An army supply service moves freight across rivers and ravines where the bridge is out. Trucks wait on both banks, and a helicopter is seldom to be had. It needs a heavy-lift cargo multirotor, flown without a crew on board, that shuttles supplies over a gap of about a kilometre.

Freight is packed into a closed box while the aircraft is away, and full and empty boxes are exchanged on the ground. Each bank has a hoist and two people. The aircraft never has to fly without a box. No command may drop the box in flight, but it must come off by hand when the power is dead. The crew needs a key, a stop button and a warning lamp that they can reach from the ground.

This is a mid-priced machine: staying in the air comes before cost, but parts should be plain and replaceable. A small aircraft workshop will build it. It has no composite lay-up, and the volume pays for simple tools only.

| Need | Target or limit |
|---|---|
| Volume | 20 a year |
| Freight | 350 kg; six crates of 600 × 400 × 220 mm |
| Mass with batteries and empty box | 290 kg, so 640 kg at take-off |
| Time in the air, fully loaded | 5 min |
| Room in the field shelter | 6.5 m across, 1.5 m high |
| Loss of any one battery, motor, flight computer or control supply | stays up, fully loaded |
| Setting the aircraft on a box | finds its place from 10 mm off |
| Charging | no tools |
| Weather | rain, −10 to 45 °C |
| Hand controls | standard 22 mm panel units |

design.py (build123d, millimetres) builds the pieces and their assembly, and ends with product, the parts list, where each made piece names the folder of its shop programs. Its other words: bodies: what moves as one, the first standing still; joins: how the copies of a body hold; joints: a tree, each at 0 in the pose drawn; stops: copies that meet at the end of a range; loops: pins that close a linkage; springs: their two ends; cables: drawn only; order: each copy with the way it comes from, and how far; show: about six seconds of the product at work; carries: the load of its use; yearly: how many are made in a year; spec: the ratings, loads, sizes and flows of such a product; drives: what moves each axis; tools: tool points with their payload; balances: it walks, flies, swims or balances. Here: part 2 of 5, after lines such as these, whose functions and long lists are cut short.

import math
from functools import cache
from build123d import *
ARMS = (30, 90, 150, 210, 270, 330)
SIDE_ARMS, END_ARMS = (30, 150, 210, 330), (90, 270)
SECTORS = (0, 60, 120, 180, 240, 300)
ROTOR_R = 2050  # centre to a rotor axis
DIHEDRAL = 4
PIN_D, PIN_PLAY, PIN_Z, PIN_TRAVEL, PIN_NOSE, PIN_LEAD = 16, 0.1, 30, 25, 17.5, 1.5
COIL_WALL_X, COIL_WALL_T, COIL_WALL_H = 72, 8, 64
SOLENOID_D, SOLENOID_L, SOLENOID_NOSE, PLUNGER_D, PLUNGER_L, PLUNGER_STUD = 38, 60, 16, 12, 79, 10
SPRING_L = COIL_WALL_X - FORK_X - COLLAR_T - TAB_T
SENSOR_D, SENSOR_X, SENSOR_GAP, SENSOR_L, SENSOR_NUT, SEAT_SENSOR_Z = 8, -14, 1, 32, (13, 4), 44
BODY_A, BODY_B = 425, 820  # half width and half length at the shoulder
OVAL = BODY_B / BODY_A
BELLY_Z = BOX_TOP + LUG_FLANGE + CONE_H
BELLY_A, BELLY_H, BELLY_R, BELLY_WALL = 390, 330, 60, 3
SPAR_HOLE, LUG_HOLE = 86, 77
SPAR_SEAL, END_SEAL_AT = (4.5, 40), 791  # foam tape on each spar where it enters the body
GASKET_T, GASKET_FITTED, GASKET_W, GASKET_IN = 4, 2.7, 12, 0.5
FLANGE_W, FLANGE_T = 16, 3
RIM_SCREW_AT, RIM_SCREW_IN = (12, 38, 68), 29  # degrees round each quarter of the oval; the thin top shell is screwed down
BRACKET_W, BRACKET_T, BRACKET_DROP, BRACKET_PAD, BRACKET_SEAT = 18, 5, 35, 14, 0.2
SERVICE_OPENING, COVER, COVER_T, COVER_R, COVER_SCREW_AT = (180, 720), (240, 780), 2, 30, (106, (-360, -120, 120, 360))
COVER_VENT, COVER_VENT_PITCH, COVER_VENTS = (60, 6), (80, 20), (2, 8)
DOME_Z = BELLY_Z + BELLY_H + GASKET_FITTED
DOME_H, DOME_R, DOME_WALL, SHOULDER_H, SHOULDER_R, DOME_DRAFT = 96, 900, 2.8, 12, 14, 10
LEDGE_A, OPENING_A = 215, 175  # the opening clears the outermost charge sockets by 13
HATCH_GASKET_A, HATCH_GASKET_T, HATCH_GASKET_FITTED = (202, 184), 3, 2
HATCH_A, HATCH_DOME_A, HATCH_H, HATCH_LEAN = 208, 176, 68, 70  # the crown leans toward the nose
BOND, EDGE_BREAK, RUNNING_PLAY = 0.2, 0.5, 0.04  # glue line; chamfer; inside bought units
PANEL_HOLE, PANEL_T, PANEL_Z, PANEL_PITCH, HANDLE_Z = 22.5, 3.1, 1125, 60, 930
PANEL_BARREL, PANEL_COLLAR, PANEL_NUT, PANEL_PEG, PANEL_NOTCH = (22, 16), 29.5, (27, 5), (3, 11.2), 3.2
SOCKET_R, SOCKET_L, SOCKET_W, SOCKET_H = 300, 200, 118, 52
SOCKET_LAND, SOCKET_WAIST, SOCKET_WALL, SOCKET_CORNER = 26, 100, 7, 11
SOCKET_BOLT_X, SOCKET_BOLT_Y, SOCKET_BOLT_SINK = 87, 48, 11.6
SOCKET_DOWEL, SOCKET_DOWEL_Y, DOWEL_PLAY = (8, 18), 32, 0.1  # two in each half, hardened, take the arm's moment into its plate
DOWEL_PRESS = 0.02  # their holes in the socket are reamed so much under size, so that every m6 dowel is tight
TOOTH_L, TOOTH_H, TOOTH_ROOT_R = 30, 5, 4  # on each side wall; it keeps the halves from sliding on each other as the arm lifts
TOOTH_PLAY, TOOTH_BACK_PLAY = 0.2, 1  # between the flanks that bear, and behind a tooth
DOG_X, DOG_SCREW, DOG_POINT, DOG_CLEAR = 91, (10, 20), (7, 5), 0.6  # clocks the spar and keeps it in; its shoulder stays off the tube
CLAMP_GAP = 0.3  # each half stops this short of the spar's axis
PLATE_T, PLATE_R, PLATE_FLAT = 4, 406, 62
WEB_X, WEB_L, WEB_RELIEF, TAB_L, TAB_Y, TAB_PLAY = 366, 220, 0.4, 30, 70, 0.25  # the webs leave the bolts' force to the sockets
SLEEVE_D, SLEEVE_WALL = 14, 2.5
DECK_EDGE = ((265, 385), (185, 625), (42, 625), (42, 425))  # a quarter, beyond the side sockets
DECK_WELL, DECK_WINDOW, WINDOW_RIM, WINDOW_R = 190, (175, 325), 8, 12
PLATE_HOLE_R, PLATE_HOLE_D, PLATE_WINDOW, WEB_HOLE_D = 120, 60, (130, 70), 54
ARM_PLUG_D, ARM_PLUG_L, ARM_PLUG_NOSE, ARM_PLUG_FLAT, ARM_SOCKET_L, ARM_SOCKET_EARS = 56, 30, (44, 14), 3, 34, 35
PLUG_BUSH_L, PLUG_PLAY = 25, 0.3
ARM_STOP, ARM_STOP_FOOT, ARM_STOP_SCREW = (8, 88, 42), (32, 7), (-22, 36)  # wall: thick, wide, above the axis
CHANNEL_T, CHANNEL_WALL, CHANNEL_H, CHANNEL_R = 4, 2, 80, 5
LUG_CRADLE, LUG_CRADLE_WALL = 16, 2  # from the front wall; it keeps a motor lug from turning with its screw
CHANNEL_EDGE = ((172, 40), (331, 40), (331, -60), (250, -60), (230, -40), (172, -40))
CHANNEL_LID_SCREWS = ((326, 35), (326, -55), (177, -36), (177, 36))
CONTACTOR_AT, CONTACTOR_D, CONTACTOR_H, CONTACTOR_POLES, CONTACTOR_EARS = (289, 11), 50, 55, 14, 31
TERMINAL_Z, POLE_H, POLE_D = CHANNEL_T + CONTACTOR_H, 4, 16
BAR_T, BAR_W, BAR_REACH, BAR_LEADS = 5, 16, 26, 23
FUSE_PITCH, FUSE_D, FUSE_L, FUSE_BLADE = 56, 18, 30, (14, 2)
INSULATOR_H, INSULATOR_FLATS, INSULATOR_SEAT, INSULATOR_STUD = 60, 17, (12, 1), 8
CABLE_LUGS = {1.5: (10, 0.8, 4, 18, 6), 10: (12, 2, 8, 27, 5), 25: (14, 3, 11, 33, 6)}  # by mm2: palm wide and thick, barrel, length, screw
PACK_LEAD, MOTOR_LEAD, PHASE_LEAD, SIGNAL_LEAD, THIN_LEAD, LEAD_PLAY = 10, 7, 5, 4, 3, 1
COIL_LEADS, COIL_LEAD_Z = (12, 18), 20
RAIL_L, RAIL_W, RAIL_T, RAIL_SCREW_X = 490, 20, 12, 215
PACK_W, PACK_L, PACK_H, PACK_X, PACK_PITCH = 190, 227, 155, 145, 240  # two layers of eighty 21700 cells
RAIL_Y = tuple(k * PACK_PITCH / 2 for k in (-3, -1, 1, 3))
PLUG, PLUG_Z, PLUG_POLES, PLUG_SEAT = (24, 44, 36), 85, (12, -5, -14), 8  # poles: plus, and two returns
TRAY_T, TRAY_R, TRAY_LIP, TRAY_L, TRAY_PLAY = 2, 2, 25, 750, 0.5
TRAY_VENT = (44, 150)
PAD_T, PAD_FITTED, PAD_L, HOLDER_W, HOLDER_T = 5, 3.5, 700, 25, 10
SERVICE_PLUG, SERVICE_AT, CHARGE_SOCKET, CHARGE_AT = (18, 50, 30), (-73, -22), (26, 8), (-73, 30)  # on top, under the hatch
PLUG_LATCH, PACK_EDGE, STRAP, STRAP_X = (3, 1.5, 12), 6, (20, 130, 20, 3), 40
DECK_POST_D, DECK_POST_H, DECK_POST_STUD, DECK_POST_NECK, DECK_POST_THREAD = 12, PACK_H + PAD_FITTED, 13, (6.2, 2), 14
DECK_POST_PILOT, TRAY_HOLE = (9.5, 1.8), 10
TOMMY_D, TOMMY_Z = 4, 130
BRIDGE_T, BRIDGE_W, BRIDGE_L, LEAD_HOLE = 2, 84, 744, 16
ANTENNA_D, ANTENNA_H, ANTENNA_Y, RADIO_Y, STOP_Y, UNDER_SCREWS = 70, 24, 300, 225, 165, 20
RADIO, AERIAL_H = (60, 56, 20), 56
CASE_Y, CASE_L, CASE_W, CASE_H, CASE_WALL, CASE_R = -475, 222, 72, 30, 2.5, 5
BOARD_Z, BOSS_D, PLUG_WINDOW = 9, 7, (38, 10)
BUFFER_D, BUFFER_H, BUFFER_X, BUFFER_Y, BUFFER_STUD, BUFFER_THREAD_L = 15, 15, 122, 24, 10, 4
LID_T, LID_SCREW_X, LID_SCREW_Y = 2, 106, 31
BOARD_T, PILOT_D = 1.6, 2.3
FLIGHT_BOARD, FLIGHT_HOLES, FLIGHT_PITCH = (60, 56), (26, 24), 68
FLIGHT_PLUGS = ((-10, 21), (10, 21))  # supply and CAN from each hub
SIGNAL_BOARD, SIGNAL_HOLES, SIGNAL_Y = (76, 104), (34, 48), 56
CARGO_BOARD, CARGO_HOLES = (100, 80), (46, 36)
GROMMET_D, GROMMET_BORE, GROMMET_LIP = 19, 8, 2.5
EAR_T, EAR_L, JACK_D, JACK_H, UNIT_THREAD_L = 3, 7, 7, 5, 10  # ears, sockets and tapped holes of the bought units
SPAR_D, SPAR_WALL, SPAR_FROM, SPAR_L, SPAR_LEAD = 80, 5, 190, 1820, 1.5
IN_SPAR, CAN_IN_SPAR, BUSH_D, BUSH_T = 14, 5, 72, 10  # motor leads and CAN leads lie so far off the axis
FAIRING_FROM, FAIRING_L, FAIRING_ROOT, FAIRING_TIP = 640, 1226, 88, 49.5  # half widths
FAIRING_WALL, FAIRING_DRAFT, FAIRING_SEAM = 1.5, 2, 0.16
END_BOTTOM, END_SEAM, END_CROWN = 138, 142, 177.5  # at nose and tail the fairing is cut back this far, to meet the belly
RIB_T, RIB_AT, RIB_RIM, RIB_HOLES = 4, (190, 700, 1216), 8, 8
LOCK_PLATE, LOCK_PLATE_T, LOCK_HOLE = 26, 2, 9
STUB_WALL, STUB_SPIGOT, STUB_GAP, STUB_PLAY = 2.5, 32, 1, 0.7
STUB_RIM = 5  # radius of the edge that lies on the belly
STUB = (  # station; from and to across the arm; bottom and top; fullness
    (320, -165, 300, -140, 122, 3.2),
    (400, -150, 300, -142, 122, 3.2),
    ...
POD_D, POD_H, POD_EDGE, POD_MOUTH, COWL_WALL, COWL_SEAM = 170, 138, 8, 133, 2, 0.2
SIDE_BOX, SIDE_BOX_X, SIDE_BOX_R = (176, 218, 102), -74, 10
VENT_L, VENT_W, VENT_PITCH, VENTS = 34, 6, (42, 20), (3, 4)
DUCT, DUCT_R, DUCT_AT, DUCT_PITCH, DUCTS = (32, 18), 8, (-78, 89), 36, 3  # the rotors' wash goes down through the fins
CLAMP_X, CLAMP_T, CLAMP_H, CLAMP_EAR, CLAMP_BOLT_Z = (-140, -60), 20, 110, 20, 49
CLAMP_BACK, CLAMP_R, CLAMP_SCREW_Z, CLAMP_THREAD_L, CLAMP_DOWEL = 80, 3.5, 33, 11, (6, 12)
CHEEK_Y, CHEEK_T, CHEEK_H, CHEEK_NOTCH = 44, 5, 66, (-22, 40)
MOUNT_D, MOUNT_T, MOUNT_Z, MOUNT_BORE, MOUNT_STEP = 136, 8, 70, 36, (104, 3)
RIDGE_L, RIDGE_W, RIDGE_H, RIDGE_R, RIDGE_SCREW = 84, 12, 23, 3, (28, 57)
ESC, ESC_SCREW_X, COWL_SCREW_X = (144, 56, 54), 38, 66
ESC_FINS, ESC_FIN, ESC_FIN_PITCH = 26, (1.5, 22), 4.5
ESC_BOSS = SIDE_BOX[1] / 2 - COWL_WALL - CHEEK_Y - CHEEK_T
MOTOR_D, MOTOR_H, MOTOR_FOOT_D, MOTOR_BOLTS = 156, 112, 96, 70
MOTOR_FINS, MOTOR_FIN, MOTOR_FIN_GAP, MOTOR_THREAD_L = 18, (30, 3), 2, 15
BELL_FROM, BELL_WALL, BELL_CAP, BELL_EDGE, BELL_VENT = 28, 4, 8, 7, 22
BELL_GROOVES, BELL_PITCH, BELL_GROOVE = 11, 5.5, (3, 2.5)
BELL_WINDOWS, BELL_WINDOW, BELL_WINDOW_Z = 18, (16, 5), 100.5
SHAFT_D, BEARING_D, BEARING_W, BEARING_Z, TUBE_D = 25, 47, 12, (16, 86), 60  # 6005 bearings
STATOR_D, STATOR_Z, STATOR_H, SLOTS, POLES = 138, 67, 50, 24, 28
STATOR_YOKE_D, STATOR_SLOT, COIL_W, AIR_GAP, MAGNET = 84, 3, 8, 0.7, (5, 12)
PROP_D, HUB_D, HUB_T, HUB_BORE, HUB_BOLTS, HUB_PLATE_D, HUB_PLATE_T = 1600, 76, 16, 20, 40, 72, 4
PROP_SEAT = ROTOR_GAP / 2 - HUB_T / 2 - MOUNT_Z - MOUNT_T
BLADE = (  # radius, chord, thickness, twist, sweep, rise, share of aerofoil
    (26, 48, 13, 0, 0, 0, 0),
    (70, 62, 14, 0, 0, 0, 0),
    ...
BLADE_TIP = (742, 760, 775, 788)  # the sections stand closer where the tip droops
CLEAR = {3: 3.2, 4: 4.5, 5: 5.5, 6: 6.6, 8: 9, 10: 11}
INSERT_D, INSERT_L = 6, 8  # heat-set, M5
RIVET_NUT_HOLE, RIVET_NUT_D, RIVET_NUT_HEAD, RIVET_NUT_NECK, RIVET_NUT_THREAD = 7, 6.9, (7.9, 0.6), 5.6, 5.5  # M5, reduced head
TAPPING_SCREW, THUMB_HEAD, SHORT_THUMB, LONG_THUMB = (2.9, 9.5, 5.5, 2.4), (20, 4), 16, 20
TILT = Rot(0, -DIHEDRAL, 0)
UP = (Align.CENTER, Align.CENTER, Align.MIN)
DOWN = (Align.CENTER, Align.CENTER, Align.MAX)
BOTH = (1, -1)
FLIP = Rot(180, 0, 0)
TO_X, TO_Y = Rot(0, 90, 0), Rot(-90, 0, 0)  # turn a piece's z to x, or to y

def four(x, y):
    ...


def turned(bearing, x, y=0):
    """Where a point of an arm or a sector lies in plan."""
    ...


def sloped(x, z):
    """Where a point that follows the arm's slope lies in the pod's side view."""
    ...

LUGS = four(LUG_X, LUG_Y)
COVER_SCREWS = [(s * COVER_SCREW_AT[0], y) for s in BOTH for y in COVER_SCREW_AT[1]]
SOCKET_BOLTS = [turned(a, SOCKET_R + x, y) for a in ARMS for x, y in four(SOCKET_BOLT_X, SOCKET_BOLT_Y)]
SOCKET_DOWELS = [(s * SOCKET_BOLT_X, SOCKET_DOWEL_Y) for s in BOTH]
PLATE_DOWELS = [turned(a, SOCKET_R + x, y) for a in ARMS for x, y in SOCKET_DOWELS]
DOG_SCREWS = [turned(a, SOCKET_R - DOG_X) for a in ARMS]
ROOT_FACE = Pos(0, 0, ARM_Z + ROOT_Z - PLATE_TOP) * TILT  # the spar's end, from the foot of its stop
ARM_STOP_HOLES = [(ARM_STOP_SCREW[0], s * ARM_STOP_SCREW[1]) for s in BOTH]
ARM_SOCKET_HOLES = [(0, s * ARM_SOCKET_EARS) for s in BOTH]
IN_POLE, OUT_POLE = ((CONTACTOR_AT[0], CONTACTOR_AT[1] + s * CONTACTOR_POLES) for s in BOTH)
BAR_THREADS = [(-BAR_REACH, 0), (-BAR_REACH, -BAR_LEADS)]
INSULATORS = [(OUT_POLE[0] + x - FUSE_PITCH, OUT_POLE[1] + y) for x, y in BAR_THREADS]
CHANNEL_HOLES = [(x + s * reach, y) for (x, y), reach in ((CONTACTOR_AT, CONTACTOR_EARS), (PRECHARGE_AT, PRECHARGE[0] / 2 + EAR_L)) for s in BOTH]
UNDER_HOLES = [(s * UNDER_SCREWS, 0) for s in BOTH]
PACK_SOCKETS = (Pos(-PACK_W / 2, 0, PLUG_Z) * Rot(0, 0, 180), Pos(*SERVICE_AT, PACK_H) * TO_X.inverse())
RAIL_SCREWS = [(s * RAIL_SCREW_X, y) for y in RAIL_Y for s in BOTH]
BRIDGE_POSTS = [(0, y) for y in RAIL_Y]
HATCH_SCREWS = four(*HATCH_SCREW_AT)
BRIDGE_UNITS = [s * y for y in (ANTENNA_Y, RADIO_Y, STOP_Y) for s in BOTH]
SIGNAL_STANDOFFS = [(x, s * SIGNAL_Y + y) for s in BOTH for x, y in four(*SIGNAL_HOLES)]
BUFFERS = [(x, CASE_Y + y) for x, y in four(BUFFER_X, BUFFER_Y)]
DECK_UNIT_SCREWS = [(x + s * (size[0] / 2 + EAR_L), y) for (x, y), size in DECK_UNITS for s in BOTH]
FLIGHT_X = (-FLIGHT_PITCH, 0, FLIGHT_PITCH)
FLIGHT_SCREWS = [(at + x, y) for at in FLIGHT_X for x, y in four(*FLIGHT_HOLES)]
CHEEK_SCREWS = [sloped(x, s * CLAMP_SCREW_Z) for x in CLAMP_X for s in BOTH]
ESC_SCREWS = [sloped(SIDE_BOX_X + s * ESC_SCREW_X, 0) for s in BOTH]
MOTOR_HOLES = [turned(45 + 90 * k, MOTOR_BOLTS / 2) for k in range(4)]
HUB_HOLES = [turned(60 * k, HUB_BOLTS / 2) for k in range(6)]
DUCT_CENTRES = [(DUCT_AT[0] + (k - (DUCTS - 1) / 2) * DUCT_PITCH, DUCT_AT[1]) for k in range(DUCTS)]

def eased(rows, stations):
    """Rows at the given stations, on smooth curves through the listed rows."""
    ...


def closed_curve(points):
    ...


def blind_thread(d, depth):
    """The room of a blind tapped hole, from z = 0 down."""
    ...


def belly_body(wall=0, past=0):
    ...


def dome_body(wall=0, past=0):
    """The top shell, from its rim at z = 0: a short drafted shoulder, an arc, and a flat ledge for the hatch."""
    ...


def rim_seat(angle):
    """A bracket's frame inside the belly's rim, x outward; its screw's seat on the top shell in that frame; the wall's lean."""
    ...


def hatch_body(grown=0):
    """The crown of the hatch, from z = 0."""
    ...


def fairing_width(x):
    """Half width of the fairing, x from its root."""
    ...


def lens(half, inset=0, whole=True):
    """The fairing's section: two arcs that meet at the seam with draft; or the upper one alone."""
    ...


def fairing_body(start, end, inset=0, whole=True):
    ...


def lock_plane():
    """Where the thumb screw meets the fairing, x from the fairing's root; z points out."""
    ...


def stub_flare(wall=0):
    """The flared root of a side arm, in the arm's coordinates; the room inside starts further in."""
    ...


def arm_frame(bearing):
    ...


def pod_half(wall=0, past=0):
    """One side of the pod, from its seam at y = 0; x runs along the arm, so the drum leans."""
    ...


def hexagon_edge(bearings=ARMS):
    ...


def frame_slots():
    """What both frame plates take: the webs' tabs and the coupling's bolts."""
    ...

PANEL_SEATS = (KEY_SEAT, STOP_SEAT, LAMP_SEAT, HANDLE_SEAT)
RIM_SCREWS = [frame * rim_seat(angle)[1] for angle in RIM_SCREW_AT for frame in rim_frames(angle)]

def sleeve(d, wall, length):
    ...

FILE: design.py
@cache
def make_deck_plate():
    """The upper frame plate, drawn out to nose and tail on both sides of the spars."""
    quarter = [*hexagon_edge(ARMS[:1]), *DECK_EDGE]
    half = quarter + [(-x, y) for x, y in reversed(quarter)]
    clear = SOCKET_W / 2 + WINDOW_RIM
    sides = [(x, (x * math.sin(math.radians(ARMS[0])) - clear) / math.cos(math.radians(ARMS[0]))) for x in DECK_WINDOW]
    with BuildSketch() as window:
        Polygon(*((x, -y) for x, y in sides), *reversed(sides), align=None)
        fillet(window.vertices(), WINDOW_R)
    with BuildPart() as plate:
        with BuildSketch() as outline:
            Polygon(*half, *((-x, -y) for x, y in half), align=None)
            fillet(outline.vertices(), WINDOW_RIM)
            add(frame_slots(), mode=Mode.SUBTRACT)
            with PolarLocations(0, len(SECTORS)):
                add(window.sketch, mode=Mode.SUBTRACT)
            for points, d in (
                ([(0, 0)], DECK_WELL),
                (SOCKET_BOLTS + DOG_SCREWS, CLEAR[10]),
                (PLATE_DOWELS, SOCKET_DOWEL[0] + DOWEL_PLAY),
                (RAIL_SCREWS, CLEAR[8]),
                (BUFFERS + DECK_UNIT_SCREWS, 4),
            ):
                with Locations(*points):
                    Circle(d / 2, mode=Mode.SUBTRACT)
        extrude(amount=PLATE_T)
        with Locations(*((x, y, PLATE_T) for x, y in SOCKET_BOLTS)):  # room for the fillet under each head
            CounterSinkHole(CLEAR[10] / 2, SOCKET_BOLT_SINK / 2, counter_sink_angle=90)
    return plate.part


@cache
def make_shear_web():
    with BuildPart() as web:
        with BuildSketch():
            with Locations((0, -WEB_RELIEF / 2)):
                Rectangle(WEB_L, 2 * SOCKET_H - WEB_RELIEF)
            with Locations((TAB_Y, 0), (-TAB_Y, 0)):
                Rectangle(TAB_L, 2 * (SOCKET_H + PLATE_T))
            with GridLocations(TAB_Y, 0, 3, 1):
                Circle(WEB_HOLE_D / 2, mode=Mode.SUBTRACT)
        extrude(amount=PLATE_T)
    return web.part


def socket_plan():
    window = SOCKET_L - 2 * SOCKET_LAND
    with BuildSketch() as plan:
        Rectangle(SOCKET_L, SOCKET_W)
        with Locations(*((0, s * (SOCKET_WAIST / 2 + SOCKET_CORNER)) for s in BOTH)):
            SlotOverall(window, 2 * SOCKET_CORNER, mode=Mode.SUBTRACT)
        RectangleRounded(window, SOCKET_WAIST - 2 * SOCKET_WALL, SOCKET_CORNER, mode=Mode.SUBTRACT)
    return plan.face()


def socket_split():
    """The room above a half's split, seen from the side along the spar: a tooth, and a notch for the other half's."""
    flank, back, floor = TOOTH_PLAY / 2, -TOOTH_L - TOOTH_BACK_PLAY, -TOOTH_H - TOOTH_ROOT_R
    with BuildSketch() as room:
        Polygon(
            (-SOCKET_L, 0), (back, 0), (back, floor), (flank, floor), (flank, TOOTH_H), (TOOTH_L, TOOTH_H), (TOOTH_L, 0),
            (SOCKET_L, 0), (SOCKET_L, 2 * SOCKET_H), (-SOCKET_L, 2 * SOCKET_H), align=None,
        )
        fillet(room.vertices().group_by(Axis.Y)[0], TOOTH_ROOT_R)
    return room.sketch


@cache
def make_socket_half():
    """Two saddles that grip the spar at its slope; the upper half is the same piece, turned over, and their teeth interlock."""
    with BuildPart() as half:
        with BuildSketch(Plane.XY.offset(-SOCKET_H)):
            add(socket_plan())
            with Locations(*four(SOCKET_BOLT_X, SOCKET_BOLT_Y)):
                Circle(CLEAR[10] / 2, mode=Mode.SUBTRACT)
        extrude(amount=2 * SOCKET_H)
        with BuildSketch(Plane(TILT * Pos(0, 0, -CLAMP_GAP) * Plane.XZ.location)):
            add(socket_split())
        extrude(amount=SOCKET_W, both=True, mode=Mode.SUBTRACT)
        Cylinder(SPAR_D / 2, 2 * SOCKET_L, rotation=(0, 90 - DIHEDRAL, 0), mode=Mode.SUBTRACT)
        with Locations((DOG_X, 0)):
            Hole(DOG_SCREW[0] / 2)
        with Locations(*((x, y, -SOCKET_H) for x, y in SOCKET_DOWELS)):
            Cylinder((SOCKET_DOWEL[0] - DOWEL_PRESS) / 2, SOCKET_DOWEL[1] - PLATE_T + 1, align=UP, mode=Mode.SUBTRACT)
    return half.part


@cache
def make_frame_sleeve():
    return sleeve(SLEEVE_D, SLEEVE_WALL, 2 * SOCKET_H)


@cache
def make_arm_stop():
    """The spar's end butts on its wall, which holds the arm's socket in line with the plug."""
    thick, width, above = ARM_STOP
    with BuildPart() as stop:
        with Locations(ROOT_FACE * Pos(0, 0, above)):
            Box(thick, width, 2 * SOCKET_H, align=(Align.MAX, Align.CENTER, Align.MAX))
        split(bisect_by=Plane.XY)
        Box(ARM_STOP_FOOT[0], width, ARM_STOP_FOOT[1], align=(Align.MAX, Align.CENTER, Align.MIN))
        with BuildSketch(Plane(ROOT_FACE * TO_X)):
            Circle(ARM_PLUG_D / 2 + PLUG_PLAY)
            with Locations(*ARM_SOCKET_HOLES):
                Circle(PILOT_D / 2)
        extrude(amount=-thick, mode=Mode.SUBTRACT)
        with Locations(*ARM_STOP_HOLES):
            Hole(CLEAR[4] / 2)
    return stop.part


# Power distribution, batteries and avionics


def channel_outline():
    with BuildSketch() as outline:
        Polygon(*reversed(CHANNEL_EDGE), align=None)
        fillet(outline.vertices(), CHANNEL_R)
    return outline.sketch


def barrel_z(area):
    return CABLE_LUGS[area][2] / 2 + BOND


@cache
def make_channel_base():
    """A box round one power channel; its leads lie in notches too narrow for a finger, and no terminal bears on it."""
    front, fuse_top = CHANNEL_EDGE[0][0], TERMINAL_Z + BAR_T + FUSE_BLADE[1]
    barrel = CABLE_LUGS[10][2] + 2 * BOND
    notches = [(IN_POLE[1], TERMINAL_Z + barrel_z(25), PACK_LEAD + LEAD_PLAY), *((y, fuse_top + barrel_z(10), barrel) for x, y in INSULATORS)]
    with BuildPart() as base:
        extrude(channel_outline(), amount=CHANNEL_T)
        with BuildSketch():
            add(channel_outline())
            offset(amount=-CHANNEL_WALL, mode=Mode.SUBTRACT)
            with Locations(*CHANNEL_LID_SCREWS):
                Circle(BOSS_D / 2)
        extrude(amount=CHANNEL_H)
        with Locations(*((front, y, CHANNEL_H) for x, y in INSULATORS)):
            Box(LUG_CRADLE, barrel + 2 * LUG_CRADLE_WALL, CHANNEL_H - fuse_top + LUG_CRADLE_WALL, align=(Align.MIN, Align.CENTER, Align.MAX))
        with BuildSketch(Plane.YZ.offset(front)):
            for y, z, width in notches:
                with Locations((y, CHANNEL_H)):
                    SlotCenterToCenter(2 * (CHANNEL_H - z), width, rotation=90)
            with Locations((sum(COIL_LEADS) / 2, COIL_LEAD_Z)):
                SlotCenterToCenter(COIL_LEADS[1] - COIL_LEADS[0], THIN_LEAD + 2 * LEAD_PLAY)
        extrude(amount=LUG_CRADLE, mode=Mode.SUBTRACT)
        for points, d in ((CHANNEL_HOLES, 4), (INSULATORS, 5)):
            with Locations(*points):
                Hole(CLEAR[d] / 2, CHANNEL_H)
        with Locations(*((x, y, CHANNEL_H) for x, y in CHANNEL_LID_SCREWS)):
            Hole(PILOT_D / 2, TAPPING_SCREW[1])
    return base.part


@cache
def make_channel_lid():
    with BuildPart() as lid:
        with BuildSketch():
            add(channel_outline())
            with Locations(*CHANNEL_LID_SCREWS):
                Circle(CLEAR[3] / 2, mode=Mode.SUBTRACT)
        extrude(amount=LID_T)
    return lid.part


@cache
def make_bus_bar():
    """Shares the contactor's outlet between two fuses, which keep it from turning."""
    with BuildPart() as bar:
        with BuildSketch() as outline:
            with Locations((-BAR_REACH / 2, 0)):
                Rectangle(BAR_REACH + BAR_W, BAR_W)
            with Locations((-BAR_REACH, -BAR_LEADS / 2)):
                Rectangle(BAR_W, BAR_LEADS + BAR_W)
            fillet(outline.vertices(), BAR_T / 2)
            Circle(CLEAR[6] / 2, mode=Mode.SUBTRACT)
            with Locations(*BAR_THREADS):
                Circle(5 / 2, mode=Mode.SUBTRACT)
        extrude(amount=BAR_T)
    return bar.part


@cache
def make_deck_rail():
    with BuildPart() as rail:
        Box(RAIL_L, RAIL_W, RAIL_T, align=UP)
        with Locations((0, 0), *((s * x, 0) for s in BOTH for x in (PACK_X, RAIL_SCREW_X))):
            Hole(8 / 2)
    return rail.part


def tray_openings():
    with BuildSketch() as openings:
        with GridLocations(PACK_W / 2, PACK_PITCH, 2, 3):
            SlotOverall(TRAY_VENT[1], TRAY_VENT[0], rotation=90)
        with Locations(*((0, y) for y in RAIL_Y)):
            Circle(TRAY_HOLE / 2)
    return openings.sketch


@cache
def make_battery_tray():
    half = PACK_W / 2 + TRAY_PLAY + TRAY_T
    with BuildPart() as tray:
        with BuildSketch(Plane.XZ) as section:
            Rectangle(2 * half, TRAY_LIP, align=(Align.CENTER, Align.MIN))
            with Locations((0, TRAY_T)):
                Rectangle(2 * (half - TRAY_T), TRAY_LIP, align=(Align.CENTER, Align.MIN), mode=Mode.SUBTRACT)
            fillet(section.vertices().group_by(Axis.Y)[1], TRAY_R)
            fillet(section.vertices().group_by(Axis.Y)[0], TRAY_R + TRAY_T)
        extrude(amount=TRAY_L / 2, both=True)
        extrude(tray_openings(), amount=TRAY_T, mode=Mode.SUBTRACT)
    return tray.part


@cache
def make_pack_holder():
    """Comes off by four thumb screws, and frees three packs."""
    with BuildPart() as bar:
        Box(HOLDER_W, TRAY_L, HOLDER_T, align=UP)
        with Locations(*((0, y) for y in RAIL_Y)):
            Hole(CLEAR[5] / 2)
    return bar.part


@cache
def make_pack_pad():
    """Drawn free: the holder squeezes it onto the packs."""
    with BuildPart() as pad:
        with BuildSketch():
            Rectangle(HOLDER_W, PAD_L)
            with Locations(*((0, y) for y in RAIL_Y[1:-1])):
                Circle(DECK_POST_D / 2 + EDGE_BREAK, mode=Mode.SUBTRACT)
        extrude(amount=PAD_T)
    return pad.part


@cache
def make_antenna_bridge():
    """Stands in the aisle on posts of its own, clear of the packs."""
    with BuildPart() as bridge:
        with BuildSketch():
            RectangleRounded(BRIDGE_W, BRIDGE_L, WINDOW_RIM)
            for points, d in ((BRIDGE_POSTS, 5), (SIGNAL_STANDOFFS, 3)):
                with Locations(*points):
                    Circle(CLEAR[d] / 2, mode=Mode.SUBTRACT)
            with Locations(*((0, y) for y in BRIDGE_UNITS)):
                Circle(LEAD_HOLE / 2, mode=Mode.SUBTRACT)
                with Locations(*UNDER_HOLES):
                    Circle(CLEAR[4] / 2, mode=Mode.SUBTRACT)
        extrude(amount=BRIDGE_T)
    return bridge.part


@cache
def make_deck_post():
    """Screwed into a rail; it carries the bridge, or locates and clamps a tray, parts the packs and stops the holder at the pad's squeeze."""
    (neck_d, neck_l), (pilot_d, pilot_l) = DECK_POST_NECK, DECK_POST_PILOT
    with BuildPart() as post:
        Cylinder(8 / 2, DECK_POST_STUD, align=DOWN)
        chamfer(post.edges().group_by(Axis.Z)[0], EDGE_BREAK * 2)
        Cylinder(8 / 2, pilot_l + neck_l, align=DOWN, mode=Mode.SUBTRACT)
        Cylinder(neck_d / 2, pilot_l + neck_l, align=DOWN)
        Cylinder(pilot_d / 2, pilot_l, align=DOWN)
        Cylinder(DECK_POST_D / 2, DECK_POST_H, align=UP)
        with Locations((0, 0, DECK_POST_H)):
            add(blind_thread(5, DECK_POST_THREAD), mode=Mode.SUBTRACT)
        with Locations(Pos(0, 0, TOMMY_Z) * TO_X):  # for a tommy bar
            Hole(TOMMY_D / 2)
    return post.part


@cache
def make_avionics_case():
    """Holds the three flight boards side by side, on four gel mounts that ring at 14 Hz, well under the rotors' 34."""
    with BuildPart() as case:
        with BuildSketch():
            RectangleRounded(2 * BUFFER_X + BUFFER_D, CASE_W, CASE_R)
            with Locations(*four(BUFFER_X, BUFFER_Y)):
                Circle(CLEAR[4] / 2, mode=Mode.SUBTRACT)
        extrude(amount=CASE_WALL)
        with BuildSketch():
            RectangleRounded(CASE_L, CASE_W, CASE_R)
            offset(amount=-CASE_WALL, mode=Mode.SUBTRACT)
            with Locations(*four(LID_SCREW_X, LID_SCREW_Y)):
                Circle(BOSS_D / 2)
        extrude(amount=CASE_H)
        with Locations(*((x, y, BOARD_Z) for x, y in FLIGHT_SCREWS)):
            Cylinder(BOSS_D / 2, BOARD_Z, align=DOWN)
            Hole(PILOT_D / 2)
        with Locations(*((x, y, CASE_H) for x, y in four(LID_SCREW_X, LID_SCREW_Y))):
            Hole(PILOT_D / 2, BOARD_Z)
    return case.part


@cache
def make_avionics_lid():
    with BuildPart() as lid:
        with BuildSketch():
            RectangleRounded(CASE_L, CASE_W, CASE_R)
            with Locations(*four(LID_SCREW_X, LID_SCREW_Y)):
                Circle(CLEAR[3] / 2, mode=Mode.SUBTRACT)
            with Locations(*((x, FLIGHT_PLUGS[0][1]) for x in FLIGHT_X)):
                RectangleRounded(*PLUG_WINDOW, LID_T, mode=Mode.SUBTRACT)
        extrude(amount=LID_T)
    return lid.part


def bare_board(size, holes):
    with BuildPart() as board:
        with BuildSketch():
            Rectangle(*size)
            with Locations(*four(*holes)):
                Circle(CLEAR[3] / 2, mode=Mode.SUBTRACT)
        extrude(amount=BOARD_T)
    return board.part


@cache
def make_flight_board():
    """One of three like channels: processor, inertial unit and barometer, with supply and CAN from both hubs."""
    with BuildPart() as board:
        add(bare_board(FLIGHT_BOARD, FLIGHT_HOLES))
    return board.part


@cache
def make_cargo_board():
    """Drives the four latch solenoids and reads their sensors."""
    with BuildPart() as board:
        add(bare_board(CARGO_BOARD, CARGO_HOLES))
    return board.part


@cache
def make_signal_hub():
    """One of two like boards, each with its own supply, main switch, stop chain and CAN bus."""
    with BuildPart() as board:
        add(bare_board(SIGNAL_BOARD, SIGNAL_HOLES))
    return board.part




@cache
def make_belly():
    with BuildPart() as belly:
        add(belly_body())
        add(belly_body(BELLY_WALL, BELLY_WALL), mode=Mode.SUBTRACT)
        for bearing in ARMS:
            with Locations(Pos(0, 0, -BELLY_Z) * arm_frame(bearing) * Rot(0, 90, 0)):
                Cylinder(SPAR_HOLE / 2, BODY_B + BELLY_R, align=UP, mode=Mode.SUBTRACT)
        for points, d in (
            (LUGS, LUG_HOLE),
            (COVER_SCREWS, RIVET_NUT_HOLE),
            (PANEL_SEATS, PANEL_HOLE),
            ([seat * Pos(0, PANEL_PEG[1]) for seat in PANEL_SEATS], PANEL_NOTCH),
        ):
            with Locations(*points):
                Cylinder(d / 2, 4 * BELLY_WALL, mode=Mode.SUBTRACT)
        with BuildSketch():
            RectangleRounded(*SERVICE_OPENING, COVER_R)
        extrude(amount=2 * BELLY_WALL, both=True, mode=Mode.SUBTRACT)
    return belly.part


@cache
def make_service_cover():
    """With the box off, it gives way to the cargo board and the latches; its slots drain and vent the body."""
    with BuildPart() as cover:
        with BuildSketch():
            RectangleRounded(*COVER, COVER_R)
            with GridLocations(*COVER_VENT_PITCH, *COVER_VENTS):
                SlotOverall(*COVER_VENT, mode=Mode.SUBTRACT)
            with Locations(*COVER_SCREWS):
                Circle(CLEAR[5] / 2, mode=Mode.SUBTRACT)
        extrude(amount=COVER_T)
    return cover.part


@cache
def make_rim_flange():
    """Bonded inside the belly's rim: it holds the oval true and gives the gasket its seat."""
    side = BODY_A - BELLY_WALL - (BODY_A - BELLY_A) / BELLY_H * FLANGE_T - BOND / 2
    end = side * (BODY_B - BELLY_WALL) / (BODY_A - BELLY_WALL)
    with BuildPart() as flange:
        with BuildSketch():
            Ellipse(side, end)
            Ellipse(side - FLANGE_W, end - FLANGE_W, mode=Mode.SUBTRACT)
        extrude(amount=FLANGE_T)
    return flange.part


def rim_bracket(angle):
    """Bonded to the belly's wall and hooked under the rim flange; the top shell is screwed onto its pad."""
    frame, seat, lean = rim_seat(angle)
    pad = seat * Pos(0, 0, -DOME_WALL - BRACKET_SEAT)
    inner, outer = ((pad * Pos(-s * BRACKET_PAD / 2, 0)).position for s in BOTH)
    wall = [(-lean * drop - BOND, -drop) for drop in (BRACKET_DROP, FLANGE_T)]
    with BuildPart() as bracket:
        with BuildSketch(Plane.XZ):
            Polygon(
                *wall, (outer.X, -FLANGE_T), (outer.X, outer.Z), (inner.X, inner.Z), (inner.X, -FLANGE_T - BRACKET_T),
                (wall[0][0] - BRACKET_T, -BRACKET_DROP), align=None,
            )
        extrude(amount=BRACKET_W / 2, both=True)
        with Locations(*((outer.X, s * BRACKET_W / 2, -FLANGE_T) for s in BOTH)):
            Box(2 * BRACKET_W, BRACKET_W - BRACKET_PAD, BRACKET_DROP, align=UP, mode=Mode.SUBTRACT)
        with Locations(pad):
            Hole(INSERT_D / 2, INSERT_L + 2)
    return bracket.part


@cache
def make_flank_bracket():
    return rim_bracket(RIM_SCREW_AT[0])


@cache
def make_quarter_bracket():
    return rim_bracket(RIM_SCREW_AT[1])


@cache
def make_end_bracket():
    return rim_bracket(RIM_SCREW_AT[2])


@cache
def make_rim_gasket():
    """Drawn free: the top shell squeezes it onto the belly's rim."""
    with BuildPart() as gasket:
        with BuildSketch():
            Ellipse(BODY_A - GASKET_IN, BODY_B - GASKET_IN)
            Ellipse(BODY_A - GASKET_W, BODY_B - GASKET_W, mode=Mode.SUBTRACT)
        extrude(amount=GASKET_T)
    return gasket.part


@cache
def make_top_shell():
    with BuildPart() as shell:
        add(dome_body())
        add(dome_body(DOME_WALL, DOME_WALL), mode=Mode.SUBTRACT)
        with BuildSketch(Plane.XY.offset(DOME_H)):
            Ellipse(OPENING_A, OPENING_A * OVAL)
            with Locations(*HATCH_SCREWS):
                Circle(RIVET_NUT_HOLE / 2)
        extrude(amount=2 * DOME_WALL, both=True, mode=Mode.SUBTRACT)
        with Locations(*(Pos(0, 0, -DOME_Z) * at for at in RIM_SCREWS)):
            Cylinder(CLEAR[6] / 2, 4 * DOME_WALL, mode=Mode.SUBTRACT)
    return shell.part


@cache
def make_hatch_gasket():
    """Drawn free; it goes round the screws, so that no hole passes it by."""
    with BuildPart() as gasket:
        with BuildSketch():
            for half, mode in zip(HATCH_GASKET_A, (Mode.ADD, Mode.SUBTRACT)):
                Ellipse(half, half * OVAL, mode=mode)
            with Locations(*HATCH_SCREWS):
                Circle(CLEAR[8] / 2, mode=Mode.SUBTRACT)
        extrude(amount=HATCH_GASKET_T)
    return gasket.part


@cache
def make_hatch():
    """Comes off by hand, over the packs' service plugs and charge sockets."""
    with BuildPart() as hatch:
        with BuildSketch():
            Ellipse(HATCH_A, HATCH_A * OVAL)
            with Locations(*HATCH_SCREWS):
                Circle(CLEAR[5] / 2, mode=Mode.SUBTRACT)
        extrude(amount=DOME_WALL)
        with Locations((0, 0, DOME_WALL)):
            add(hatch_body(DOME_WALL / 3))
        add(hatch_body(), mode=Mode.SUBTRACT)
    return hatch.part


def belly_from_arm(grown=0):
    return arm_frame(SIDE_ARMS[0]).inverse() * Pos(0, 0, BELLY_Z) * belly_body(-BOND - grown)


@cache
def stub_body(wall=0):
    """The flare from the belly out, with the spigot that goes into the fairing."""
    with BuildPart() as body:
        add(stub_flare(wall))
        add(belly_from_arm(wall), mode=Mode.SUBTRACT)
        flare = body.faces().sort_by(SortBy.AREA)[-1]
        fillet([e for e in flare.edges() if e.bounding_box().max.X < STUB[-2][0]], STUB_RIM - wall)
        add(Pos(FAIRING_FROM, 0, 0) * fairing_body(-STUB_GAP - 2 * STUB_WALL, STUB_SPIGOT - wall, FAIRING_WALL + STUB_PLAY + wall))
        if wall:  # the powder rounds the shoulder inside
            fillet(body.faces().filter_by(Axis.X).sort_by(Axis.X)[-2].inner_wires()[0].edges(), STUB_PLAY + STUB_GAP)
    return body.part


def stub_locks():
    return [Pos(FAIRING_FROM, 0, 0) * side * lock_plane() * Pos(0, 0, -FAIRING_WALL - STUB_PLAY) for side in (Pos(), FLIP)]


@cache
def stub_shell():
    """Goes on with its arm, which lines it up, and is then bonded to the belly by its back wall."""
    with BuildPart() as shell:
        add(stub_body())
        add(stub_body(STUB_WALL), mode=Mode.SUBTRACT)
        Cylinder(SPAR_HOLE / 2, FAIRING_FROM + 2 * STUB_SPIGOT, rotation=(0, 90, 0), align=UP, mode=Mode.SUBTRACT)
    return shell.part


@cache
def make_left_stub():
    """Two thumb screws hold the fairing on its spigot."""
    with BuildPart() as stub:
        add(stub_shell())
        with Locations(*stub_locks()):
            Cylinder(RIVET_NUT_HOLE / 2, 4 * STUB_WALL, mode=Mode.SUBTRACT)
    return stub.part


@cache
def make_right_stub():
    with BuildPart() as stub:
        add(stub_shell())
        mirror(about=Plane.XZ, mode=Mode.REPLACE)
        with Locations(*stub_locks()):
            Cylinder(RIVET_NUT_HOLE / 2, 4 * STUB_WALL, mode=Mode.SUBTRACT)
    return stub.part


# Arms


@cache
def make_lead_bush():
    """Drawn free: squeezed into the middle and the tip of a spar, it holds the leads off the tube and keeps spray out."""
    with BuildPart() as bush:
        with BuildSketch():
            Circle(BUSH_D / 2)
            with Locations(*((s * CAN_IN_SPAR, 0) for s in BOTH)):
                Circle(SIGNAL_LEAD / 2, mode=Mode.SUBTRACT)
            with Locations(*four(IN_SPAR, IN_SPAR)):
                Circle(MOTOR_LEAD / 2, mode=Mode.SUBTRACT)
        extrude(amount=BUSH_T)
    return bush.part


@cache
def make_plug_bush():
    """Bonds the arm's plug into the spar's root."""
    with BuildPart() as bush:
        Cylinder((SPAR_D - BOND) / 2 - SPAR_WALL, PLUG_BUSH_L, align=UP)
        chamfer(bush.edges().group_by(Axis.Z)[-1], 2 * EDGE_BREAK)
        Hole((ARM_PLUG_D + BOND) / 2)
    return bush.part

def fairing_skin(start):
    """The upper half of a fairing, with a glue line at its seam."""
    with BuildPart() as skin:
        add(fairing_body(start, FAIRING_L, whole=False))
        add(fairing_body(-1, FAIRING_L + 1, FAIRING_WALL, whole=False), mode=Mode.SUBTRACT)
        split(bisect_by=Plane.XY.offset(FAIRING_SEAM / 2))
    return skin.part


@cache
def make_fairing_half():
    with BuildPart() as half:
        add(fairing_skin(0))
        with Locations(lock_plane()):
            Cylinder(LOCK_HOLE / 2, 4 * FAIRING_WALL, mode=Mode.SUBTRACT)
    return half.part


@cache
def make_lock_plate():
    """The square catch at an arm's root: it lies on the fairing's curve and bridges the wide hole under the thumb screw."""
    with BuildPart() as plate:
        with BuildSketch():
            RectangleRounded(LOCK_PLATE, LOCK_PLATE, LOCK_PLATE_T)
            Circle(CLEAR[5] / 2, mode=Mode.SUBTRACT)
        extrude(amount=LOCK_PLATE_T, both=True)
        add(lock_plane().inverse() * fairing_body(-LOCK_PLATE, 2 * LOCK_PLATE), mode=Mode.SUBTRACT)
    return plate.part


def end_scribe():
    """The arc, seen from above, on which the upper fairing meets the nose or the tail."""
    half = fairing_width(END_SEAM) + BOND
    return Edge.make_three_point_arc((END_SEAM, -half), (END_CROWN, 0), (END_SEAM, half))


@cache
def make_end_fairing_top():
    with BuildPart() as half:
        add(fairing_skin(END_SEAM))
        with Locations(end_scribe().arc_center):
            Cylinder(end_scribe().radius, FAIRING_ROOT, align=UP, mode=Mode.SUBTRACT)
    return half.part


@cache
def make_end_fairing_bottom():
    with BuildPart() as half:
        add(fairing_skin(END_BOTTOM))
    return half.part


def rib_outline(station):
    """Bonded to the spar and inside the fairing, with lightening holes where there is room."""
    half = fairing_width(station + RIB_T)
    room = round(half * 0.96 - FAIRING_WALL - SPAR_D / 2 - 2 * RIB_RIM)
    with BuildSketch() as outline:
        add(lens(half, FAIRING_WALL + BOND / 2))
        Circle((SPAR_D + BOND) / 2, mode=Mode.SUBTRACT)
        if room > RIB_RIM:
            with PolarLocations(SPAR_D / 2 + RIB_RIM + room / 2, RIB_HOLES):
                Circle(room / 2, mode=Mode.SUBTRACT)
    return outline.sketch


@cache
def make_root_rib():
    with BuildPart() as rib:
        extrude(rib_outline(RIB_AT[0]), amount=RIB_T)
    return rib.part


@cache
def make_middle_rib():
    with BuildPart() as rib:
        extrude(rib_outline(RIB_AT[1]), amount=RIB_T)
    return rib.part


@cache
def make_tip_rib():
    with BuildPart() as rib:
        extrude(rib_outline(RIB_AT[2]), amount=RIB_T)
    return rib.part


# Pods


def pod_clamp_profile(radius=CLAMP_R):
    with BuildSketch() as profile:
        with Locations((0, CLAMP_GAP)):
            Rectangle(CLAMP_BACK, CHEEK_Y - CLAMP_GAP, align=(Align.CENTER, Align.MIN))
            Rectangle(CLAMP_H, CLAMP_EAR - CLAMP_GAP, align=(Align.CENTER, Align.MIN))
        fillet([v for v in profile.vertices().group_by(Axis.Y)[1] if abs(v.X) < CLAMP_BOLT_Z], radius)
        Circle(SPAR_D / 2, mode=Mode.SUBTRACT)
    return profile.face()


@cache
def make_pod_clamp():
    """Half of a split clamp round z: one ear is tapped and one is clear, so two like halves screw together."""
    with BuildPart() as clamp:
        extrude(pod_clamp_profile(), amount=CLAMP_T / 2, both=True)
        for s, d in ((1, CLEAR[6]), (-1, 6)):
            with Locations(Pos(s * CLAMP_BOLT_Z, 0) * Rot(90, 0, 0)):
                Hole(d / 2)
            with Locations(Pos(s * CLAMP_SCREW_Z, CHEEK_Y) * Rot(-90, 0, 0)):
                add(blind_thread(6, CLAMP_THREAD_L), mode=Mode.SUBTRACT)
        with Locations(TO_Y):  # in the inner clamps a dowel goes into the spar, and sets the rotors' axis upright
            Hole(CLAMP_DOWEL[0] / 2)
    return clamp.part


@cache
def make_pod_cheek():
    """Joins the clamps to both motor plates, and carries a controller; the notch lets its leads through."""
    near, far, high = CLAMP_X[1] - CLAMP_T, CLAMP_X[0] - CLAMP_T / 2, CLAMP_SCREW_Z + CLAMP_T / 2
    upper = [(RIDGE_L / 2, CHEEK_H), (-RIDGE_L / 2, CHEEK_H), sloped(near, high), sloped(far, high)]
    lower = [sloped(far, -high), sloped(near, -high), (-RIDGE_L / 2, -CHEEK_H), (RIDGE_L / 2, -CHEEK_H)]
    with BuildPart() as cheek:
        with BuildSketch() as outline:
            Polygon(*upper, *lower, align=None)
            with Locations((CHEEK_NOTCH[0], 0)):
                Rectangle(RIDGE_L, CHEEK_NOTCH[1], align=(Align.MIN, Align.CENTER), mode=Mode.SUBTRACT)
            fillet(outline.vertices(), RIDGE_R)
            for points, d in ((CHEEK_SCREWS, 6), (ESC_SCREWS, 5), (four(*RIDGE_SCREW), 8)):
                with Locations(*points):
                    Circle(CLEAR[d] / 2, mode=Mode.SUBTRACT)
        extrude(amount=CHEEK_T)
    return cheek.part


@cache
def make_motor_plate():
    """The motor stands on its face; two ridges go between the cheeks."""
    with BuildPart() as plate:
        Cylinder(MOUNT_D / 2, MOUNT_T - MOUNT_STEP[1], align=UP)
        Cylinder(MOUNT_STEP[0] / 2, MOUNT_T, align=UP)
        with BuildSketch(), Locations(*((0, s * (CHEEK_Y - RIDGE_W / 2)) for s in BOTH)):
            RectangleRounded(RIDGE_L, RIDGE_W, RIDGE_R)
        extrude(amount=-RIDGE_H)
        Hole(MOUNT_BORE / 2)
        with Locations(*MOTOR_HOLES):
            Hole(CLEAR[8] / 2)
        with Locations(*(Pos(s * RIDGE_SCREW[0], 0, RIDGE_SCREW[1] - MOUNT_Z) * Rot(90, 0, 0) for s in BOTH)):
            Hole(8 / 2)
    return plate.part


@cache
def make_left_cowl():
    face = Plane(Pos(SIDE_BOX_X, SIDE_BOX[1] / 2, 0) * Rot(-90, 0, 0))
    with BuildPart() as cowl:
        add(pod_half())
        add(pod_half(COWL_WALL, COWL_WALL), mode=Mode.SUBTRACT)
        with Locations(*(TILT.inverse() * Pos(0, 0, s * POD_H / 2) for s in BOTH)):
            Cylinder(POD_MOUTH / 2, 2 * POD_EDGE, mode=Mode.SUBTRACT)
        split(bisect_by=Plane.ZX.offset(COWL_SEAM))
        with BuildSketch(Plane(TILT.inverse())), Locations(*DUCT_CENTRES):
            RectangleRounded(*DUCT, DUCT_R)
        extrude(amount=POD_H / 2, both=True, mode=Mode.SUBTRACT)
        with BuildSketch(face):
            with GridLocations(*VENT_PITCH, *VENTS):
                SlotOverall(VENT_L, VENT_W)
            with Locations(*((s * COWL_SCREW_X, 0) for s in BOTH)):
                Circle(CLEAR[4] / 2)
        extrude(amount=-2 * COWL_WALL, mode=Mode.SUBTRACT)
    return cowl.part


@cache
def make_right_cowl():
    with BuildPart() as cowl:
        add(make_left_cowl())
        mirror(about=Plane.XZ, mode=Mode.REPLACE)
    return cowl.part


@cache
def make_hub_plate():
    """Spreads the bolts' force over the propeller's hub, centred on the motor's spigot."""
    with BuildPart() as plate:
        Cylinder(HUB_PLATE_D / 2, HUB_PLATE_T, align=UP)
        Hole(HUB_BORE / 2)
        with Locations(*HUB_HOLES):
            Hole(CLEAR[6] / 2)
    return plate.part


# Bought parts: drives


@cache
def make_motor_base():
    """The fixed part of an outrunner: tapped foot, cooling fins, back flange and bearing tube."""
    flange = BELL_FROM - 1
    with BuildPart() as base:
        Cylinder(MOTOR_FOOT_D / 2, flange, align=UP)
        with Locations((0, 0, MOTOR_FIN_GAP)), PolarLocations(MOTOR_FOOT_D / 2, MOTOR_FINS):
            Box(*MOTOR_FIN, flange - MOTOR_FIN_GAP, align=UP)
        with Locations((0, 0, flange)):
            Cone(MOTOR_D / 2 - BELL_EDGE - BELL_WALL, MOTOR_D / 2 - BELL_WALL, BELL_EDGE, align=DOWN)
        Cylinder(TUBE_D / 2, BEARING_Z[1] + BEARING_W, align=UP)
        with Locations((0, 0, BEARING_W)):
            Cylinder(BEARING_D / 2 - BELL_WALL, MOTOR_H, align=UP, mode=Mode.SUBTRACT)
        with Locations(*((0, 0, z) for z in BEARING_Z)):
            Cylinder(BEARING_D / 2, BEARING_W, align=UP, mode=Mode.SUBTRACT)
        with Locations(*MOTOR_HOLES):
            Cylinder(8 / 2, MOTOR_THREAD_L, align=UP, mode=Mode.SUBTRACT)
    return base.part


@cache
def make_motor_stator():
    """The laminated core with a coil on each tooth."""
    tooth = (STATOR_D - STATOR_YOKE_D) / 2
    with BuildPart() as stator:
        with BuildSketch(Plane.XY.offset(STATOR_Z)):
            Circle(STATOR_D / 2)
            with PolarLocations(STATOR_YOKE_D / 2, SLOTS, 180 / SLOTS):
                Rectangle(STATOR_D, STATOR_SLOT, align=(Align.MIN, Align.CENTER), mode=Mode.SUBTRACT)
            Circle(TUBE_D / 2, mode=Mode.SUBTRACT)
        extrude(amount=STATOR_H / 2, both=True)
        with Locations((0, 0, STATOR_Z)), PolarLocations((STATOR_YOKE_D + tooth) / 2, SLOTS):
            Box(tooth - 2 * STATOR_SLOT, COIL_W, STATOR_H + COIL_W)
    return stator.part


@cache
def make_motor_bearing():
    with BuildPart() as bearing:
        Cylinder(BEARING_D / 2, BEARING_W, align=UP)
        Hole(SHAFT_D / 2)
    return bearing.part


@cache
def make_motor_rotor():
    """The ribbed bell with its magnets, shaft, propeller seat and spigot."""
    r, cap, shaft, collar = MOTOR_D / 2, MOTOR_H - BELL_CAP, (SHAFT_D - RUNNING_PLAY) / 2, SHAFT_D / 2 + BELL_WALL
    spigot, tip = (HUB_BORE - RUNNING_PLAY) / 2, PROP_SEAT + HUB_T + HUB_PLATE_T - 1
    low, high = BEARING_Z[0], BEARING_Z[1] + BEARING_W
    with BuildPart() as rotor:
        with BuildSketch(Plane.XZ):
            Polygon(
                (0, low - 3), (collar, low - 3), (collar, low), (shaft, low), (shaft, high), (collar, high), (collar, cap),
                (r - BELL_WALL, cap), (r - BELL_WALL, BELL_FROM), (r, BELL_FROM), (r, MOTOR_H - BELL_EDGE), (r - BELL_EDGE, MOTOR_H),
                (HUB_D / 2, MOTOR_H), (HUB_D / 2, PROP_SEAT), (spigot, PROP_SEAT), (spigot, tip - 1), (spigot - 1, tip), (0, tip), align=None,
            )
            with Locations((r, STATOR_Z)), GridLocations(0, BELL_PITCH, 1, BELL_GROOVES):
                Rectangle(*BELL_GROOVE, mode=Mode.SUBTRACT)
        revolve(axis=Axis.Z)
        with BuildSketch(Plane.XY.offset(STATOR_Z)), PolarLocations(STATOR_D / 2 + AIR_GAP, POLES):
            Rectangle(*MAGNET, align=(Align.MIN, Align.CENTER))
        extrude(amount=STATOR_H / 2, both=True)
        with Locations((0, 0, MOTOR_H)), PolarLocations((HUB_D + MOTOR_D) / 4 - 2, len(HUB_HOLES), 30):
            Hole(BELL_VENT / 2, BELL_CAP)
        with Locations((0, 0, BELL_WINDOW_Z)), PolarLocations(r, BELL_WINDOWS):
            Box(3 * BELL_WALL, *BELL_WINDOW, mode=Mode.SUBTRACT)
        with Locations(*((x, y, PROP_SEAT) for x, y in HUB_HOLES)):
            Hole(6 / 2, PROP_SEAT - cap - 2)
    return rotor.part


def aerofoil(radius, chord, thick, twist, sweep, rise, share, hand):
    points = []
    for k in range(16):
        c, s = math.cos(k * math.pi / 8), math.sin(k * math.pi / 8)
        y, z = turned(twist, chord / 2 * c, thick / 2 * s * (1 + 0.55 * share * c) + 0.04 * share * chord * s * s)
        points.append((radius, hand * (sweep + y), rise + z))
    return closed_curve(points)


@cache
def make_propeller(hand):
    """One piece of carbon, two blades with drooped tips; hand 1 turns anticlockwise."""
    stations = [*range(BLADE[0][0], 740, 30), *BLADE_TIP, PROP_D / 2]
    blade = Solid.make_loft([aerofoil(*row, hand) for row in eased(BLADE, stations)])
    with BuildPart() as propeller:
        Cylinder(HUB_D / 2, HUB_T)
        with PolarLocations(0, 2):
            add(blade)
        Cylinder(HUB_BORE / 2, HUB_T, mode=Mode.SUBTRACT)
        with Locations(*HUB_HOLES):
            Cylinder(CLEAR[6] / 2, HUB_T, mode=Mode.SUBTRACT)
    return propeller.part


@cache
def make_controller():
    """A potted motor controller on its back at z = 0: upright fins outward, and two bosses for the cowl."""
    length, depth, height = ESC
    with BuildPart() as controller:
        Box(length, height, depth - ESC_FIN[1], align=UP)
        fillet(controller.edges().filter_by(Axis.Z), RIDGE_R)
        with GridLocations(ESC_FIN_PITCH, 0, ESC_FINS, 1):
            Box(ESC_FIN[0], height, depth, align=UP)
        with Locations(*((s * COWL_SCREW_X, 0, ESC_BOSS) for s in BOTH)):
            Cylinder(EAR_L - 1, ESC_BOSS, align=DOWN)
            Hole(4 / 2, UNIT_THREAD_L)
        with Locations(*((s * ESC_SCREW_X, 0) for s in BOTH)):
            Cylinder(5 / 2, UNIT_THREAD_L, align=UP, mode=Mode.SUBTRACT)
    return controller.part


@cache
def make_spar():
    """From its root along z; drilled in one jig for the dog screw and the pod's dowels."""
    reach = 1 / math.cos(math.radians(DIHEDRAL))
    with BuildPart() as spar:
        Cylinder(SPAR_D / 2, SPAR_L, align=UP)
        Hole(SPAR_D / 2 - SPAR_WALL)
        chamfer(spar.edges().filter_by(GeomType.CIRCLE).group_by(SortBy.RADIUS)[-1], SPAR_LEAD)
        with Locations(Pos(0, 0, (SOCKET_R - DOG_X) * reach - SPAR_FROM) * (TILT * TO_X).inverse()):
            Cylinder((DOG_POINT[0] + DOWEL_PLAY) / 2, SPAR_D, align=UP, mode=Mode.SUBTRACT)
        with Locations(Pos(0, 0, ROTOR_R * reach + CLAMP_X[0] - SPAR_FROM) * TO_Y):
            Hole((CLAMP_DOWEL[0] + DOWEL_PLAY) / 2)
    return spar.part


@cache
def make_spar_seal():
    """Drawn free: the belly's or the stub's hole squeezes it."""
    with BuildPart() as seal:
        Cylinder(SPAR_D / 2 + SPAR_SEAL[0], SPAR_SEAL[1])
        Hole(SPAR_D / 2)
    return seal.part


def plug_nose(play=0):
    """The keyed nose of an arm's plug, from z = 0 down."""
    across, length = ARM_PLUG_NOSE
    with BuildPart() as nose:
        Cylinder(across / 2 + play, length + play, align=DOWN)
        chamfer(nose.edges().group_by(Axis.Z)[0], SPAR_LEAD)
        split(bisect_by=Plane.YZ.offset(ARM_PLUG_FLAT - across / 2 - play))
    return nose.part


@cache
def make_arm_plug():
    with BuildPart() as plug:
        Cylinder(ARM_PLUG_D / 2, ARM_PLUG_L, align=UP)
        add(plug_nose())
    return plug.part


@cache
def make_arm_socket():
    with BuildPart() as socket:
        Cylinder(ARM_PLUG_D / 2, ARM_SOCKET_L, align=DOWN)
        with BuildSketch(Plane.XY.offset(-ARM_STOP[0])):
            SlotCenterToCenter(2 * ARM_SOCKET_EARS, 2 * EAR_L, rotation=90)
            with Locations(*ARM_SOCKET_HOLES):
                Circle(CLEAR[3] / 2, mode=Mode.SUBTRACT)
        extrude(amount=-EAR_T)
        add(plug_nose(PLUG_PLAY), mode=Mode.SUBTRACT)
    return socket.part


@cache
def make_solenoid():
    """Along z from its threaded nose; the plunger's bore ends where the stroke does."""
    with BuildPart() as solenoid:
        Cylinder(SOLENOID_NOSE / 2, COIL_WALL_T, align=UP)
        with Locations((0, 0, COIL_WALL_T)):
            Cylinder(SOLENOID_D / 2, SOLENOID_L, align=UP)
        Cylinder(PLUNGER_D / 2 + RUNNING_PLAY, PLUNGER_L + PIN_TRAVEL - SPRING_L, align=UP, mode=Mode.SUBTRACT)
    return solenoid.part


@cache
def make_plunger():
    with BuildPart() as plunger:
        Cylinder(PLUNGER_D / 2, PLUNGER_L, align=UP)
        Cylinder(6 / 2, PLUNGER_STUD, align=DOWN)
    return plunger.part


@cache
def make_sensor(sunk):
    """An inductive sensor, along z from the sensing face; its lock nut stands where it leaves the housing."""
    with BuildPart() as sensor:
        Cylinder(SENSOR_D / 2, SENSOR_L, align=UP)
        with BuildSketch(Plane.XY.offset(sunk)):
            RegularPolygon(SENSOR_NUT[0] / 2, 6, major_radius=False)
        extrude(amount=SENSOR_NUT[1])
    return sensor.part


# Bought parts: supply and avionics


@cache
def make_battery_pack():
    with BuildPart() as pack:
        Box(PACK_W, PACK_L, PACK_H, align=UP)
        fillet(pack.edges(), PACK_EDGE)
        for size, at in zip((PLUG, SERVICE_PLUG), PACK_SOCKETS):
            add(at * make_plug(size), mode=Mode.SUBTRACT)
        with Locations((*CHARGE_AT, PACK_H)):  # capped charge socket
            Cylinder(CHARGE_SOCKET[0] / 2, CHARGE_SOCKET[1], align=UP)
        width, length, high, thick = STRAP
        with BuildSketch(*(Plane.YZ.offset(s * STRAP_X) for s in BOTH)), Locations((0, PACK_H)):  # lifting straps
            SlotOverall(length, 2 * high)
            SlotOverall(length - 2 * thick, 2 * (high - thick), mode=Mode.SUBTRACT)
        extrude(amount=width / 2, both=True)
    return pack.part


@cache
def make_plug(size):
    """A keyed plug body with a latch on each side, along x from the face that it mates with."""
    with BuildPart() as plug:
        with Locations((-PLUG_SEAT, 0)):
            Box(size[0] + PLUG_SEAT, *size[1:], align=(Align.MIN, Align.CENTER, Align.CENTER))
        chamfer(plug.edges().filter_by(Axis.X).group_by(Axis.Z)[-1], PACK_EDGE)
        with Locations(*((PLUG_LATCH[0] - PLUG_SEAT, s * (size[1] + PLUG_LATCH[1]) / 2) for s in BOTH)):
            Box(*PLUG_LATCH)
    return plug.part


def ears(reach):
    with BuildSketch() as plan:
        SlotCenterToCenter(2 * reach, 2 * EAR_L)
        with Locations((reach, 0), (-reach, 0)):
            Circle(CLEAR[4] / 2, mode=Mode.SUBTRACT)
    return plan.sketch


@cache
def make_contactor():
    with BuildPart() as contactor:
        Cylinder(CONTACTOR_D / 2, CONTACTOR_H - POLE_H, align=UP)
        extrude(ears(CONTACTOR_EARS), amount=EAR_T)
        with Locations(*((0, s * CONTACTOR_POLES, CONTACTOR_H) for s in BOTH)):
            Cylinder(POLE_D / 2, POLE_H, align=DOWN)
            Hole(6 / 2, UNIT_THREAD_L)
    return contactor.part


@cache
def make_fuse():
    width, thick = FUSE_BLADE
    with BuildPart() as fuse:
        with BuildSketch():
            SlotCenterToCenter(FUSE_PITCH, width)
            with GridLocations(FUSE_PITCH, 0, 2, 1):
                Circle(CLEAR[5] / 2, mode=Mode.SUBTRACT)
        extrude(amount=thick)
        with Locations((0, 0, thick / 2)):
            Cylinder(FUSE_D / 2, FUSE_L, rotation=(0, 90, 0))
    return fuse.part


@cache
def make_insulator():
    """Fuse and lug are clamped on the brass seat at its top."""
    with BuildPart() as insulator:
        with BuildSketch():
            RegularPolygon(INSULATOR_FLATS / 2, 6, major_radius=False)
        extrude(amount=INSULATOR_H - INSULATOR_SEAT[1])
        Cylinder(INSULATOR_SEAT[0] / 2, INSULATOR_H, align=UP)
        Cylinder(5 / 2, INSULATOR_STUD, align=DOWN)
        with Locations((0, 0, INSULATOR_H)):
            Hole(5 / 2, UNIT_THREAD_L)
    return insulator.part


@cache
def make_cable_lug(area):
    width, thick, barrel, length, screw = CABLE_LUGS[area]
    with BuildPart() as lug:
        with BuildSketch():
            with Locations((width / 2, 0)):
                SlotCenterToCenter(width, width)
            Circle(CLEAR[screw] / 2, mode=Mode.SUBTRACT)
        extrude(amount=thick)
        with Locations((length, 0, barrel_z(area))):
            Cylinder(barrel / 2, length - width, rotation=(0, 90, 0), align=DOWN)
    return lug.part


@cache
def make_eared_unit(size, jacks=((0, 0),)):
    """A closed unit with a mounting ear at each end and its sockets on top."""
    with BuildPart() as unit:
        Box(*size, align=UP)
        fillet(unit.edges().filter_by(Axis.Z), EAR_T)
        extrude(ears(size[0] / 2 + EAR_L), amount=EAR_T)
        with Locations(*((x, y, size[2]) for x, y in jacks)):
            Cylinder(JACK_D / 2, JACK_H, align=UP)
    return unit.part


@cache
def make_radio():
    """A receiver that is screwed on from below, with a stub aerial."""
    with BuildPart() as radio:
        Box(*RADIO, align=UP)
        fillet(radio.edges().filter_by(Axis.Z), EAR_T)
        Cylinder(JACK_D / 2, AERIAL_H, align=UP)
        with Locations(*UNDER_HOLES):
            Cylinder(4 / 2, UNIT_THREAD_L, align=UP, mode=Mode.SUBTRACT)
    return radio.part


@cache
def make_satellite_receiver():
    with BuildPart() as receiver:
        Cylinder(ANTENNA_D / 2, ANTENNA_H, align=UP)
        fillet(receiver.edges().group_by(Axis.Z)[-1], ANTENNA_H / 2)
        with Locations(*UNDER_HOLES):
            Cylinder(4 / 2, UNIT_THREAD_L, align=UP, mode=Mode.SUBTRACT)
    return receiver.part


@cache
def make_buffer():
    with BuildPart() as buffer:
        Cylinder(BUFFER_D / 2, BUFFER_H, align=UP)
        Cylinder(4 / 2, BUFFER_STUD, align=DOWN)
        with Locations((0, 0, BUFFER_H)):
            Hole(4 / 2, BUFFER_THREAD_L)
    return buffer.part


@cache
def make_grommet():
    with BuildPart() as grommet:
        Cylinder(GROMMET_D / 2, PLATE_T + 2 * GROMMET_LIP)
        fillet(grommet.edges().filter_by(GeomType.CIRCLE), GROMMET_LIP / 2)
        Cylinder(GROMMET_D, PLATE_T, mode=Mode.SUBTRACT)
        Cylinder(LEAD_HOLE / 2, PLATE_T)
        Hole(GROMMET_BORE / 2)
    return grommet.part


# Bought parts: hand controls


def panel_body(collar, depth):
    """A collar on the panel at z = 0, and a threaded barrel through it with a peg against turning."""
    with BuildPart() as body:
        Cylinder(PANEL_COLLAR / 2, collar, align=UP)
        fillet(body.edges().group_by(Axis.Z)[-1], 2 * EDGE_BREAK)
        Cylinder(PANEL_BARREL[0] / 2, depth, align=DOWN)
        with Locations((0, PANEL_PEG[1])):
            Cylinder(PANEL_PEG[0] / 2, BELLY_WALL - EDGE_BREAK, align=DOWN)
    return body.part
